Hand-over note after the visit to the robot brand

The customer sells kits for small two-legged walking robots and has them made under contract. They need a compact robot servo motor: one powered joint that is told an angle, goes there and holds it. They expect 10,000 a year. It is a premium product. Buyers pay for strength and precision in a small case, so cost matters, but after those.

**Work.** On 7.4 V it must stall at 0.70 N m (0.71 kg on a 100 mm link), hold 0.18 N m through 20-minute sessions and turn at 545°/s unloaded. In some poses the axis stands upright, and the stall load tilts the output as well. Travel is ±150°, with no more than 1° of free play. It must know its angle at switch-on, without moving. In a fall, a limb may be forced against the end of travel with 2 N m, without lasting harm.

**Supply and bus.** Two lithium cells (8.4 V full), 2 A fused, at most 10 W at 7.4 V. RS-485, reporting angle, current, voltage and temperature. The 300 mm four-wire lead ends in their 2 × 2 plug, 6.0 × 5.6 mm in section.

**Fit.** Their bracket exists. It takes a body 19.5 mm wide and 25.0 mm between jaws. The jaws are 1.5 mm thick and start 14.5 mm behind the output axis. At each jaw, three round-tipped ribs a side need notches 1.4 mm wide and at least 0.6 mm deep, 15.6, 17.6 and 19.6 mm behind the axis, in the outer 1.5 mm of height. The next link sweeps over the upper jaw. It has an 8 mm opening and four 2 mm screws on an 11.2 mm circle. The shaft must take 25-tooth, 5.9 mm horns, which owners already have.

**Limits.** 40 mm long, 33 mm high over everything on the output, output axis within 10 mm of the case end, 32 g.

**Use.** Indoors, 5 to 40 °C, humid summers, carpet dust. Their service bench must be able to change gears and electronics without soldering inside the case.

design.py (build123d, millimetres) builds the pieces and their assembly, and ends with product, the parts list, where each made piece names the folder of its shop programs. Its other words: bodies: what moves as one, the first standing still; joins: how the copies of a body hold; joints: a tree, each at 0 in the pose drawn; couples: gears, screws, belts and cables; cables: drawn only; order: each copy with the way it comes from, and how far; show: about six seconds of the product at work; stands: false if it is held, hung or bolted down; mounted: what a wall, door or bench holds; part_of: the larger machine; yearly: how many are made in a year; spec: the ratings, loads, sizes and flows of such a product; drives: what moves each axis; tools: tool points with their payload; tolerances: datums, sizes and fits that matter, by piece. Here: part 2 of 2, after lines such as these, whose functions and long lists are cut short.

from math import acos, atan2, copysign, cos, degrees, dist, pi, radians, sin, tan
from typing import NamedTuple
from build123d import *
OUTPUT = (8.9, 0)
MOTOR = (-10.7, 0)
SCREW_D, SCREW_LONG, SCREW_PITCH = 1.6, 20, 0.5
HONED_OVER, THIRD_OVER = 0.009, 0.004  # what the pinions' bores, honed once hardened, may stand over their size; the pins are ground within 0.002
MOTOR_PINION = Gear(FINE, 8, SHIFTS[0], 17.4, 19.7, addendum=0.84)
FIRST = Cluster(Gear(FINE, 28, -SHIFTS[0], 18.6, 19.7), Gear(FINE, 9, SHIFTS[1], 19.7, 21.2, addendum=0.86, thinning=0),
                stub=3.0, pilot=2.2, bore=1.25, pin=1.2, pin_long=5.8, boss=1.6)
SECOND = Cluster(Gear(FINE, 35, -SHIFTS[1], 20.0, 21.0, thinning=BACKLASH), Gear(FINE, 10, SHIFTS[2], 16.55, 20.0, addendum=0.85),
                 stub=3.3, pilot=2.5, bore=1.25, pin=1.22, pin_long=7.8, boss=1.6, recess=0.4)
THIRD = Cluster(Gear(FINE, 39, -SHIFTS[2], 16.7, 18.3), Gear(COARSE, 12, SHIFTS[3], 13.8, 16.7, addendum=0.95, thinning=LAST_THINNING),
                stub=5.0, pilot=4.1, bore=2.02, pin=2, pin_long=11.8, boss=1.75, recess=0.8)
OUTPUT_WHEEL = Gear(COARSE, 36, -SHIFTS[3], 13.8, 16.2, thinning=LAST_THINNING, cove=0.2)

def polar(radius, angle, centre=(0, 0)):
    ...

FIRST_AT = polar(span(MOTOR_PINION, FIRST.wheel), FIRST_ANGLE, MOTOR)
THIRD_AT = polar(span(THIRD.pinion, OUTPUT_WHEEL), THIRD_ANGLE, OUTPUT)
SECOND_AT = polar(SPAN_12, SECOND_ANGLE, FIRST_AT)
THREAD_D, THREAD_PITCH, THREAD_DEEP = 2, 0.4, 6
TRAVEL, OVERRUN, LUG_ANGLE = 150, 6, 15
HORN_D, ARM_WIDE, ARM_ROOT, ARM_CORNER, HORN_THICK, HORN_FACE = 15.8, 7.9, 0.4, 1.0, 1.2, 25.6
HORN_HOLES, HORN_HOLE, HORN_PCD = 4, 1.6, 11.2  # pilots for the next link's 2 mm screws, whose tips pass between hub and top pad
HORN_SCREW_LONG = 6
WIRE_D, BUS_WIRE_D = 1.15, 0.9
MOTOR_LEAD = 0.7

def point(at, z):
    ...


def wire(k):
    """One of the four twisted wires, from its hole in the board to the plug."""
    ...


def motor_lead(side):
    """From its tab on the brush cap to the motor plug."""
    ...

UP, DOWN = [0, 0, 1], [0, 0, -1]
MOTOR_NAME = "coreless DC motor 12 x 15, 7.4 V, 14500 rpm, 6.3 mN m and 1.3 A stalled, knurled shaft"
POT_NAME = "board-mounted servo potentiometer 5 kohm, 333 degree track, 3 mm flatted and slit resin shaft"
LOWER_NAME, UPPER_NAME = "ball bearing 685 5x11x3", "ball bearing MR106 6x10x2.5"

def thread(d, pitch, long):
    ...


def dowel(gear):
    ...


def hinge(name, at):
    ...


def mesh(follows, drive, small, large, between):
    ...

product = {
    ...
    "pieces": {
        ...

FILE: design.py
        "Motor cap": {"bought": MOTOR_NAME, "material": "PBT-GF30", "finish": "black plastic", "grams": 0.3},
        "Motor rotor": {"bought": MOTOR_NAME, "material": "copper", "finish": "copper", "grams": 1.0},
        "Potentiometer": {"bought": POT_NAME, "material": "PBT-GF30", "finish": "#2a5a48 plastic", "grams": 0.5},
        "Potentiometer shaft": {"bought": POT_NAME, "material": "acetal (POM)", "finish": "black plastic", "grams": 0.2},
        "Lower bearing inner ring": {"bought": LOWER_NAME, "finish": "steel", "grams": 0.32},
        "Lower bearing outer ring": {"bought": LOWER_NAME, "finish": "steel", "grams": 0.75},
        "Upper bearing inner ring": {"bought": UPPER_NAME, "finish": "steel", "grams": 0.2},
        "Upper bearing outer ring": {"bought": UPPER_NAME, "finish": "steel", "grams": 0.36},
        "First pin": dowel(FIRST),
        "Second pin": dowel(SECOND),
        "Third pin": dowel(THIRD),
        "Case screw": {"bought": "thread-forming pan head screw 1.6 x 20, cross recess", "material": "steel", "finish": "nickel", "threads": thread(SCREW_D, -SCREW_PITCH, SCREW_LONG)},
        "Horn screw": {"bought": "binding head screw M2 x 6, cross recess, with locking patch", "material": "steel", "finish": "blackened steel", "threads": thread(THREAD_D, THREAD_PITCH, HORN_SCREW_LONG)},
        "Motor socket": {"bought": "Molex Pico-EZmate header 78171-0002, 2 ways, 3 A", "material": "PA6-GF30", "finish": "black plastic", "grams": 0.03},
        "Motor plug": {"bought": "Molex Pico-EZmate keyed crimp plug 78172-0002, 2 ways, 3 A, friction lock", "material": "PA6-GF30", "finish": "#e8e4d8 plastic", "grams": 0.03},
        "Plug": {"bought": "keyed crimp plug, 2 x 2 contacts at 2 mm, 2 A", "material": "PA6", "finish": "black plastic", "grams": 0.3},
    },
    "bodies": {
        "case": ["Middle case-1"],
        # The upper inner ring is a slip fit, which only friction carries round with the shaft
        "output": ["Output gear-1", "Horn-1", "Horn screw-1", "Potentiometer shaft-1", "Lower bearing inner ring-1", "Upper bearing inner ring-1"],
        "third gear": ["Third pinion-1", "Third wheel-1"],
        "second gear": ["Second pinion-1", "Second wheel-1"],
        "first gear": ["First pinion-1", "First wheel-1"],
        "rotor": ["Motor rotor-1", "Motor pinion-1"],
    },
    "joins": [
        ["Motor stator-1", "Middle case-1", "glue"],
        ["Motor pinion-1", "Motor rotor-1", "press"],
        *[[f"{n} wheel-1", f"{n} pinion-1", "press"] for n in ("First", "Second", "Third")],
        *[[f"{n} pin-1", seat, "press"] for seat in ("Middle case-1", "Top cover-1") for n in ("First", "Second", "Third")],
        ["Lower bearing outer ring-1", "Middle case-1", "press"],
        ["Upper bearing outer ring-1", "Top cover-1", "press"],
        ["Lower bearing inner ring-1", "Output gear-1", "press"],
        ["Horn-1", "Output gear-1", "press"],
        ["Potentiometer-1", "Middle case-1", "press"],
        ["Potentiometer-1", "Board-1", "solder"],
        ["Motor socket-1", "Board-1", "solder"],
        ["Motor plug-1", "Motor socket-1", "press"],
        ["Cable bush-1", "Bottom cover-1", "press"],
        ["Label-1", "Middle case-1", "glue"],
    ],
    "joints": [
        {**hinge("output", OUTPUT), "range": [-TRAVEL, TRAVEL]},
        hinge("third gear", THIRD_AT),
        hinge("second gear", SECOND_AT),
        hinge("first gear", FIRST_AT),
        hinge("rotor", MOTOR),
    ],
    "couples": [
        mesh("third gear", "output", THIRD.pinion, OUTPUT_WHEEL, ["Third pinion-1", "Output gear-1"]),
        mesh("second gear", "third gear", SECOND.pinion, THIRD.wheel, ["Second pinion-1", "Third wheel-1"]),
        mesh("first gear", "second gear", FIRST.pinion, SECOND.wheel, ["First pinion-1", "Second wheel-1"]),
        mesh("rotor", "first gear", MOTOR_PINION, FIRST.wheel, ["Motor pinion-1", "First wheel-1"]),
    ],
    # Stalled, 6.3 mN m x 159.25 x 70% gives 0.70 N m; a quarter of that can be held for long. 14500 rpm / 159.25 is 545 degrees a second.
    "drives": [{"joint": "output", "by": ["Motor stator-1", "Motor rotor-1"], "rated": 0.18, "peak": 0.70, "speed": 545, "brake": False}],
    "tools": [{"on": "Horn-1", "at": point(polar(HORN_PCD / 2, 0, OUTPUT), HORN_FACE), "payload_kg": 0.71}],
    # Rails: VBAT, 7.4 V (8.4 at most) and 2 A from the robot's fused battery through the plug and the black pair; +3V3, 20 mA from U2.
    # Motor: 1.3 A stalled (1.5 at 8.4 V), from the four-transistor bridge through socket J2, its plug and two leads; its current is read at a shunt, by which U1 holds it to 1.3 A.
    # Potentiometer: +3V3, wiper and ground through its own pins to U1. The NTC thermistor RT1 lies on the board beside the motor, and U1 reads it.
    # Voltage: R1 and R2, 20 and 10 kohm, divide VBAT for U1.
    # Bus: RS-485 A and B on the grey pair to U3. No brake or stop button: the robot's supply switch cuts the drive.
    "cables": [
        *[{"d": BUS_WIRE_D if k < 2 else WIRE_D, "finish": colour, "through": wire(k)} for k, colour in enumerate(("#737271 rubber", "#737271 rubber", "black rubber", "black rubber"))],
        *[{"d": MOTOR_LEAD, "finish": colour, "through": motor_lead(side)} for side, colour in ((1, "red rubber"), (-1, "blue rubber"))],
    ],
    "order": [
        {"put": ["Middle case-1"]},
        # An anvil in the motor's bore backs the deck while the pins are pressed home
        {"put": ["First pin-1", "Second pin-1", "Third pin-1"], "from": UP, "travel": 10},
        # The motor comes with its leads and their plug; a split collet holds its shaft above the nose while the pinion is pressed on
        {"group": "motor", "steps": [{"put": ["Motor stator-1", "Motor cap-1", "Motor rotor-1"]}, {"put": ["Motor pinion-1"], "from": UP, "travel": 4}]},
        {"put": ["@motor"], "from": DOWN, "travel": 20},
        # The bearing is pressed by its outer ring; an anvil from below then backs the inner ring for the shaft
        {"put": ["Lower bearing outer ring-1", "Lower bearing inner ring-1"], "from": UP, "travel": 12},
        {"put": ["Output gear-1"], "from": UP, "travel": 16},
        # Socket, crimped lead and sensor are soldered to the board on the bench, where it is tested through its plug
        {"group": "board", "steps": [
            {"put": ["Board-1"]},
            {"put": ["Motor socket-1"], "from": DOWN, "travel": 4},
            {"put": ["Potentiometer-1", "Potentiometer shaft-1"], "from": UP, "travel": 6}]},
        # With gear and sensor both at neutral, the shaft springs into the gear's socket and the body seats between its ribs
        {"put": ["@board"], "from": DOWN, "travel": 28},
        {"put": ["Plug-1"], "from": [1, 0, 0], "travel": 10},
        {"put": ["Motor plug-1"], "from": DOWN, "travel": 10},
        # Pins and teeth are greased as the gears go on
        {"group": "third gear", "steps": [{"put": ["Third pinion-1"]}, {"put": ["Third wheel-1"], "from": UP, "travel": 3}]},
        {"put": ["@third gear"], "from": UP, "travel": 20},
        {"group": "first gear", "steps": [{"put": ["First pinion-1"]}, {"put": ["First wheel-1"], "from": DOWN, "travel": 2}]},
        {"put": ["@first gear"], "from": UP, "travel": 24},
        {"group": "second gear", "steps": [{"put": ["Second pinion-1"]}, {"put": ["Second wheel-1"], "from": UP, "travel": 3}]},
        {"put": ["@second gear"], "from": UP, "travel": 26},
        {"group": "top", "steps": [{"put": ["Top cover-1"]}, {"put": ["Upper bearing outer ring-1", "Upper bearing inner ring-1"], "from": DOWN, "travel": 8}]},
        # The cover is pushed home by its pad, over the pins
        {"put": ["@top"], "from": UP, "travel": 42},
        # The bush goes on the wires sideways, by its slit; the cover passes over the plug, and its collar shuts the bush
        {"put": ["Cable bush-1"], "path": [[0, 0, -4], [16, 0, 0]]},
        {"put": ["Bottom cover-1"], "from": DOWN, "travel": 42},
        {"put": [f"Case screw-{n}" for n in (1, 2, 3, 4)], "from": UP, "travel": 64},
        {"put": ["Horn-1"], "from": UP, "travel": 48},
        {"put": ["Horn screw-1"], "from": UP, "travel": 56},
        {"put": ["Label-1"], "from": [-1, 0, 0], "travel": 5},
    ],
    "show": [
        {"move": {"output": TRAVEL}, "seconds": 1.2},
        {"move": {"output": -TRAVEL}, "seconds": 2},
        {"move": {"output": 60}, "seconds": 1.2},
        {"move": {"output": -60}, "seconds": 0.9},
        {"move": {"output": 0}, "seconds": 0.7},
    ],
    "tolerances": {
        name: {"features": [{"at": [0, 0, gear.pinion.face / 2], "d": gear.bore, "size": [0, over]}]}
        for name, gear, over in (("First pinion", FIRST, HONED_OVER), ("Second pinion", SECOND, HONED_OVER), ("Third pinion", THIRD, THIRD_OVER))},
    "stands": False,
    "mounted": ["Top cover-1", "Bottom cover-1"],
    "part_of": "small two-legged robot",
    "spec": {"grams": 29, "volts": 7.4, "watts": 10, "loads": [{"joint": "output", "newton_metres": 0.7}]},
}
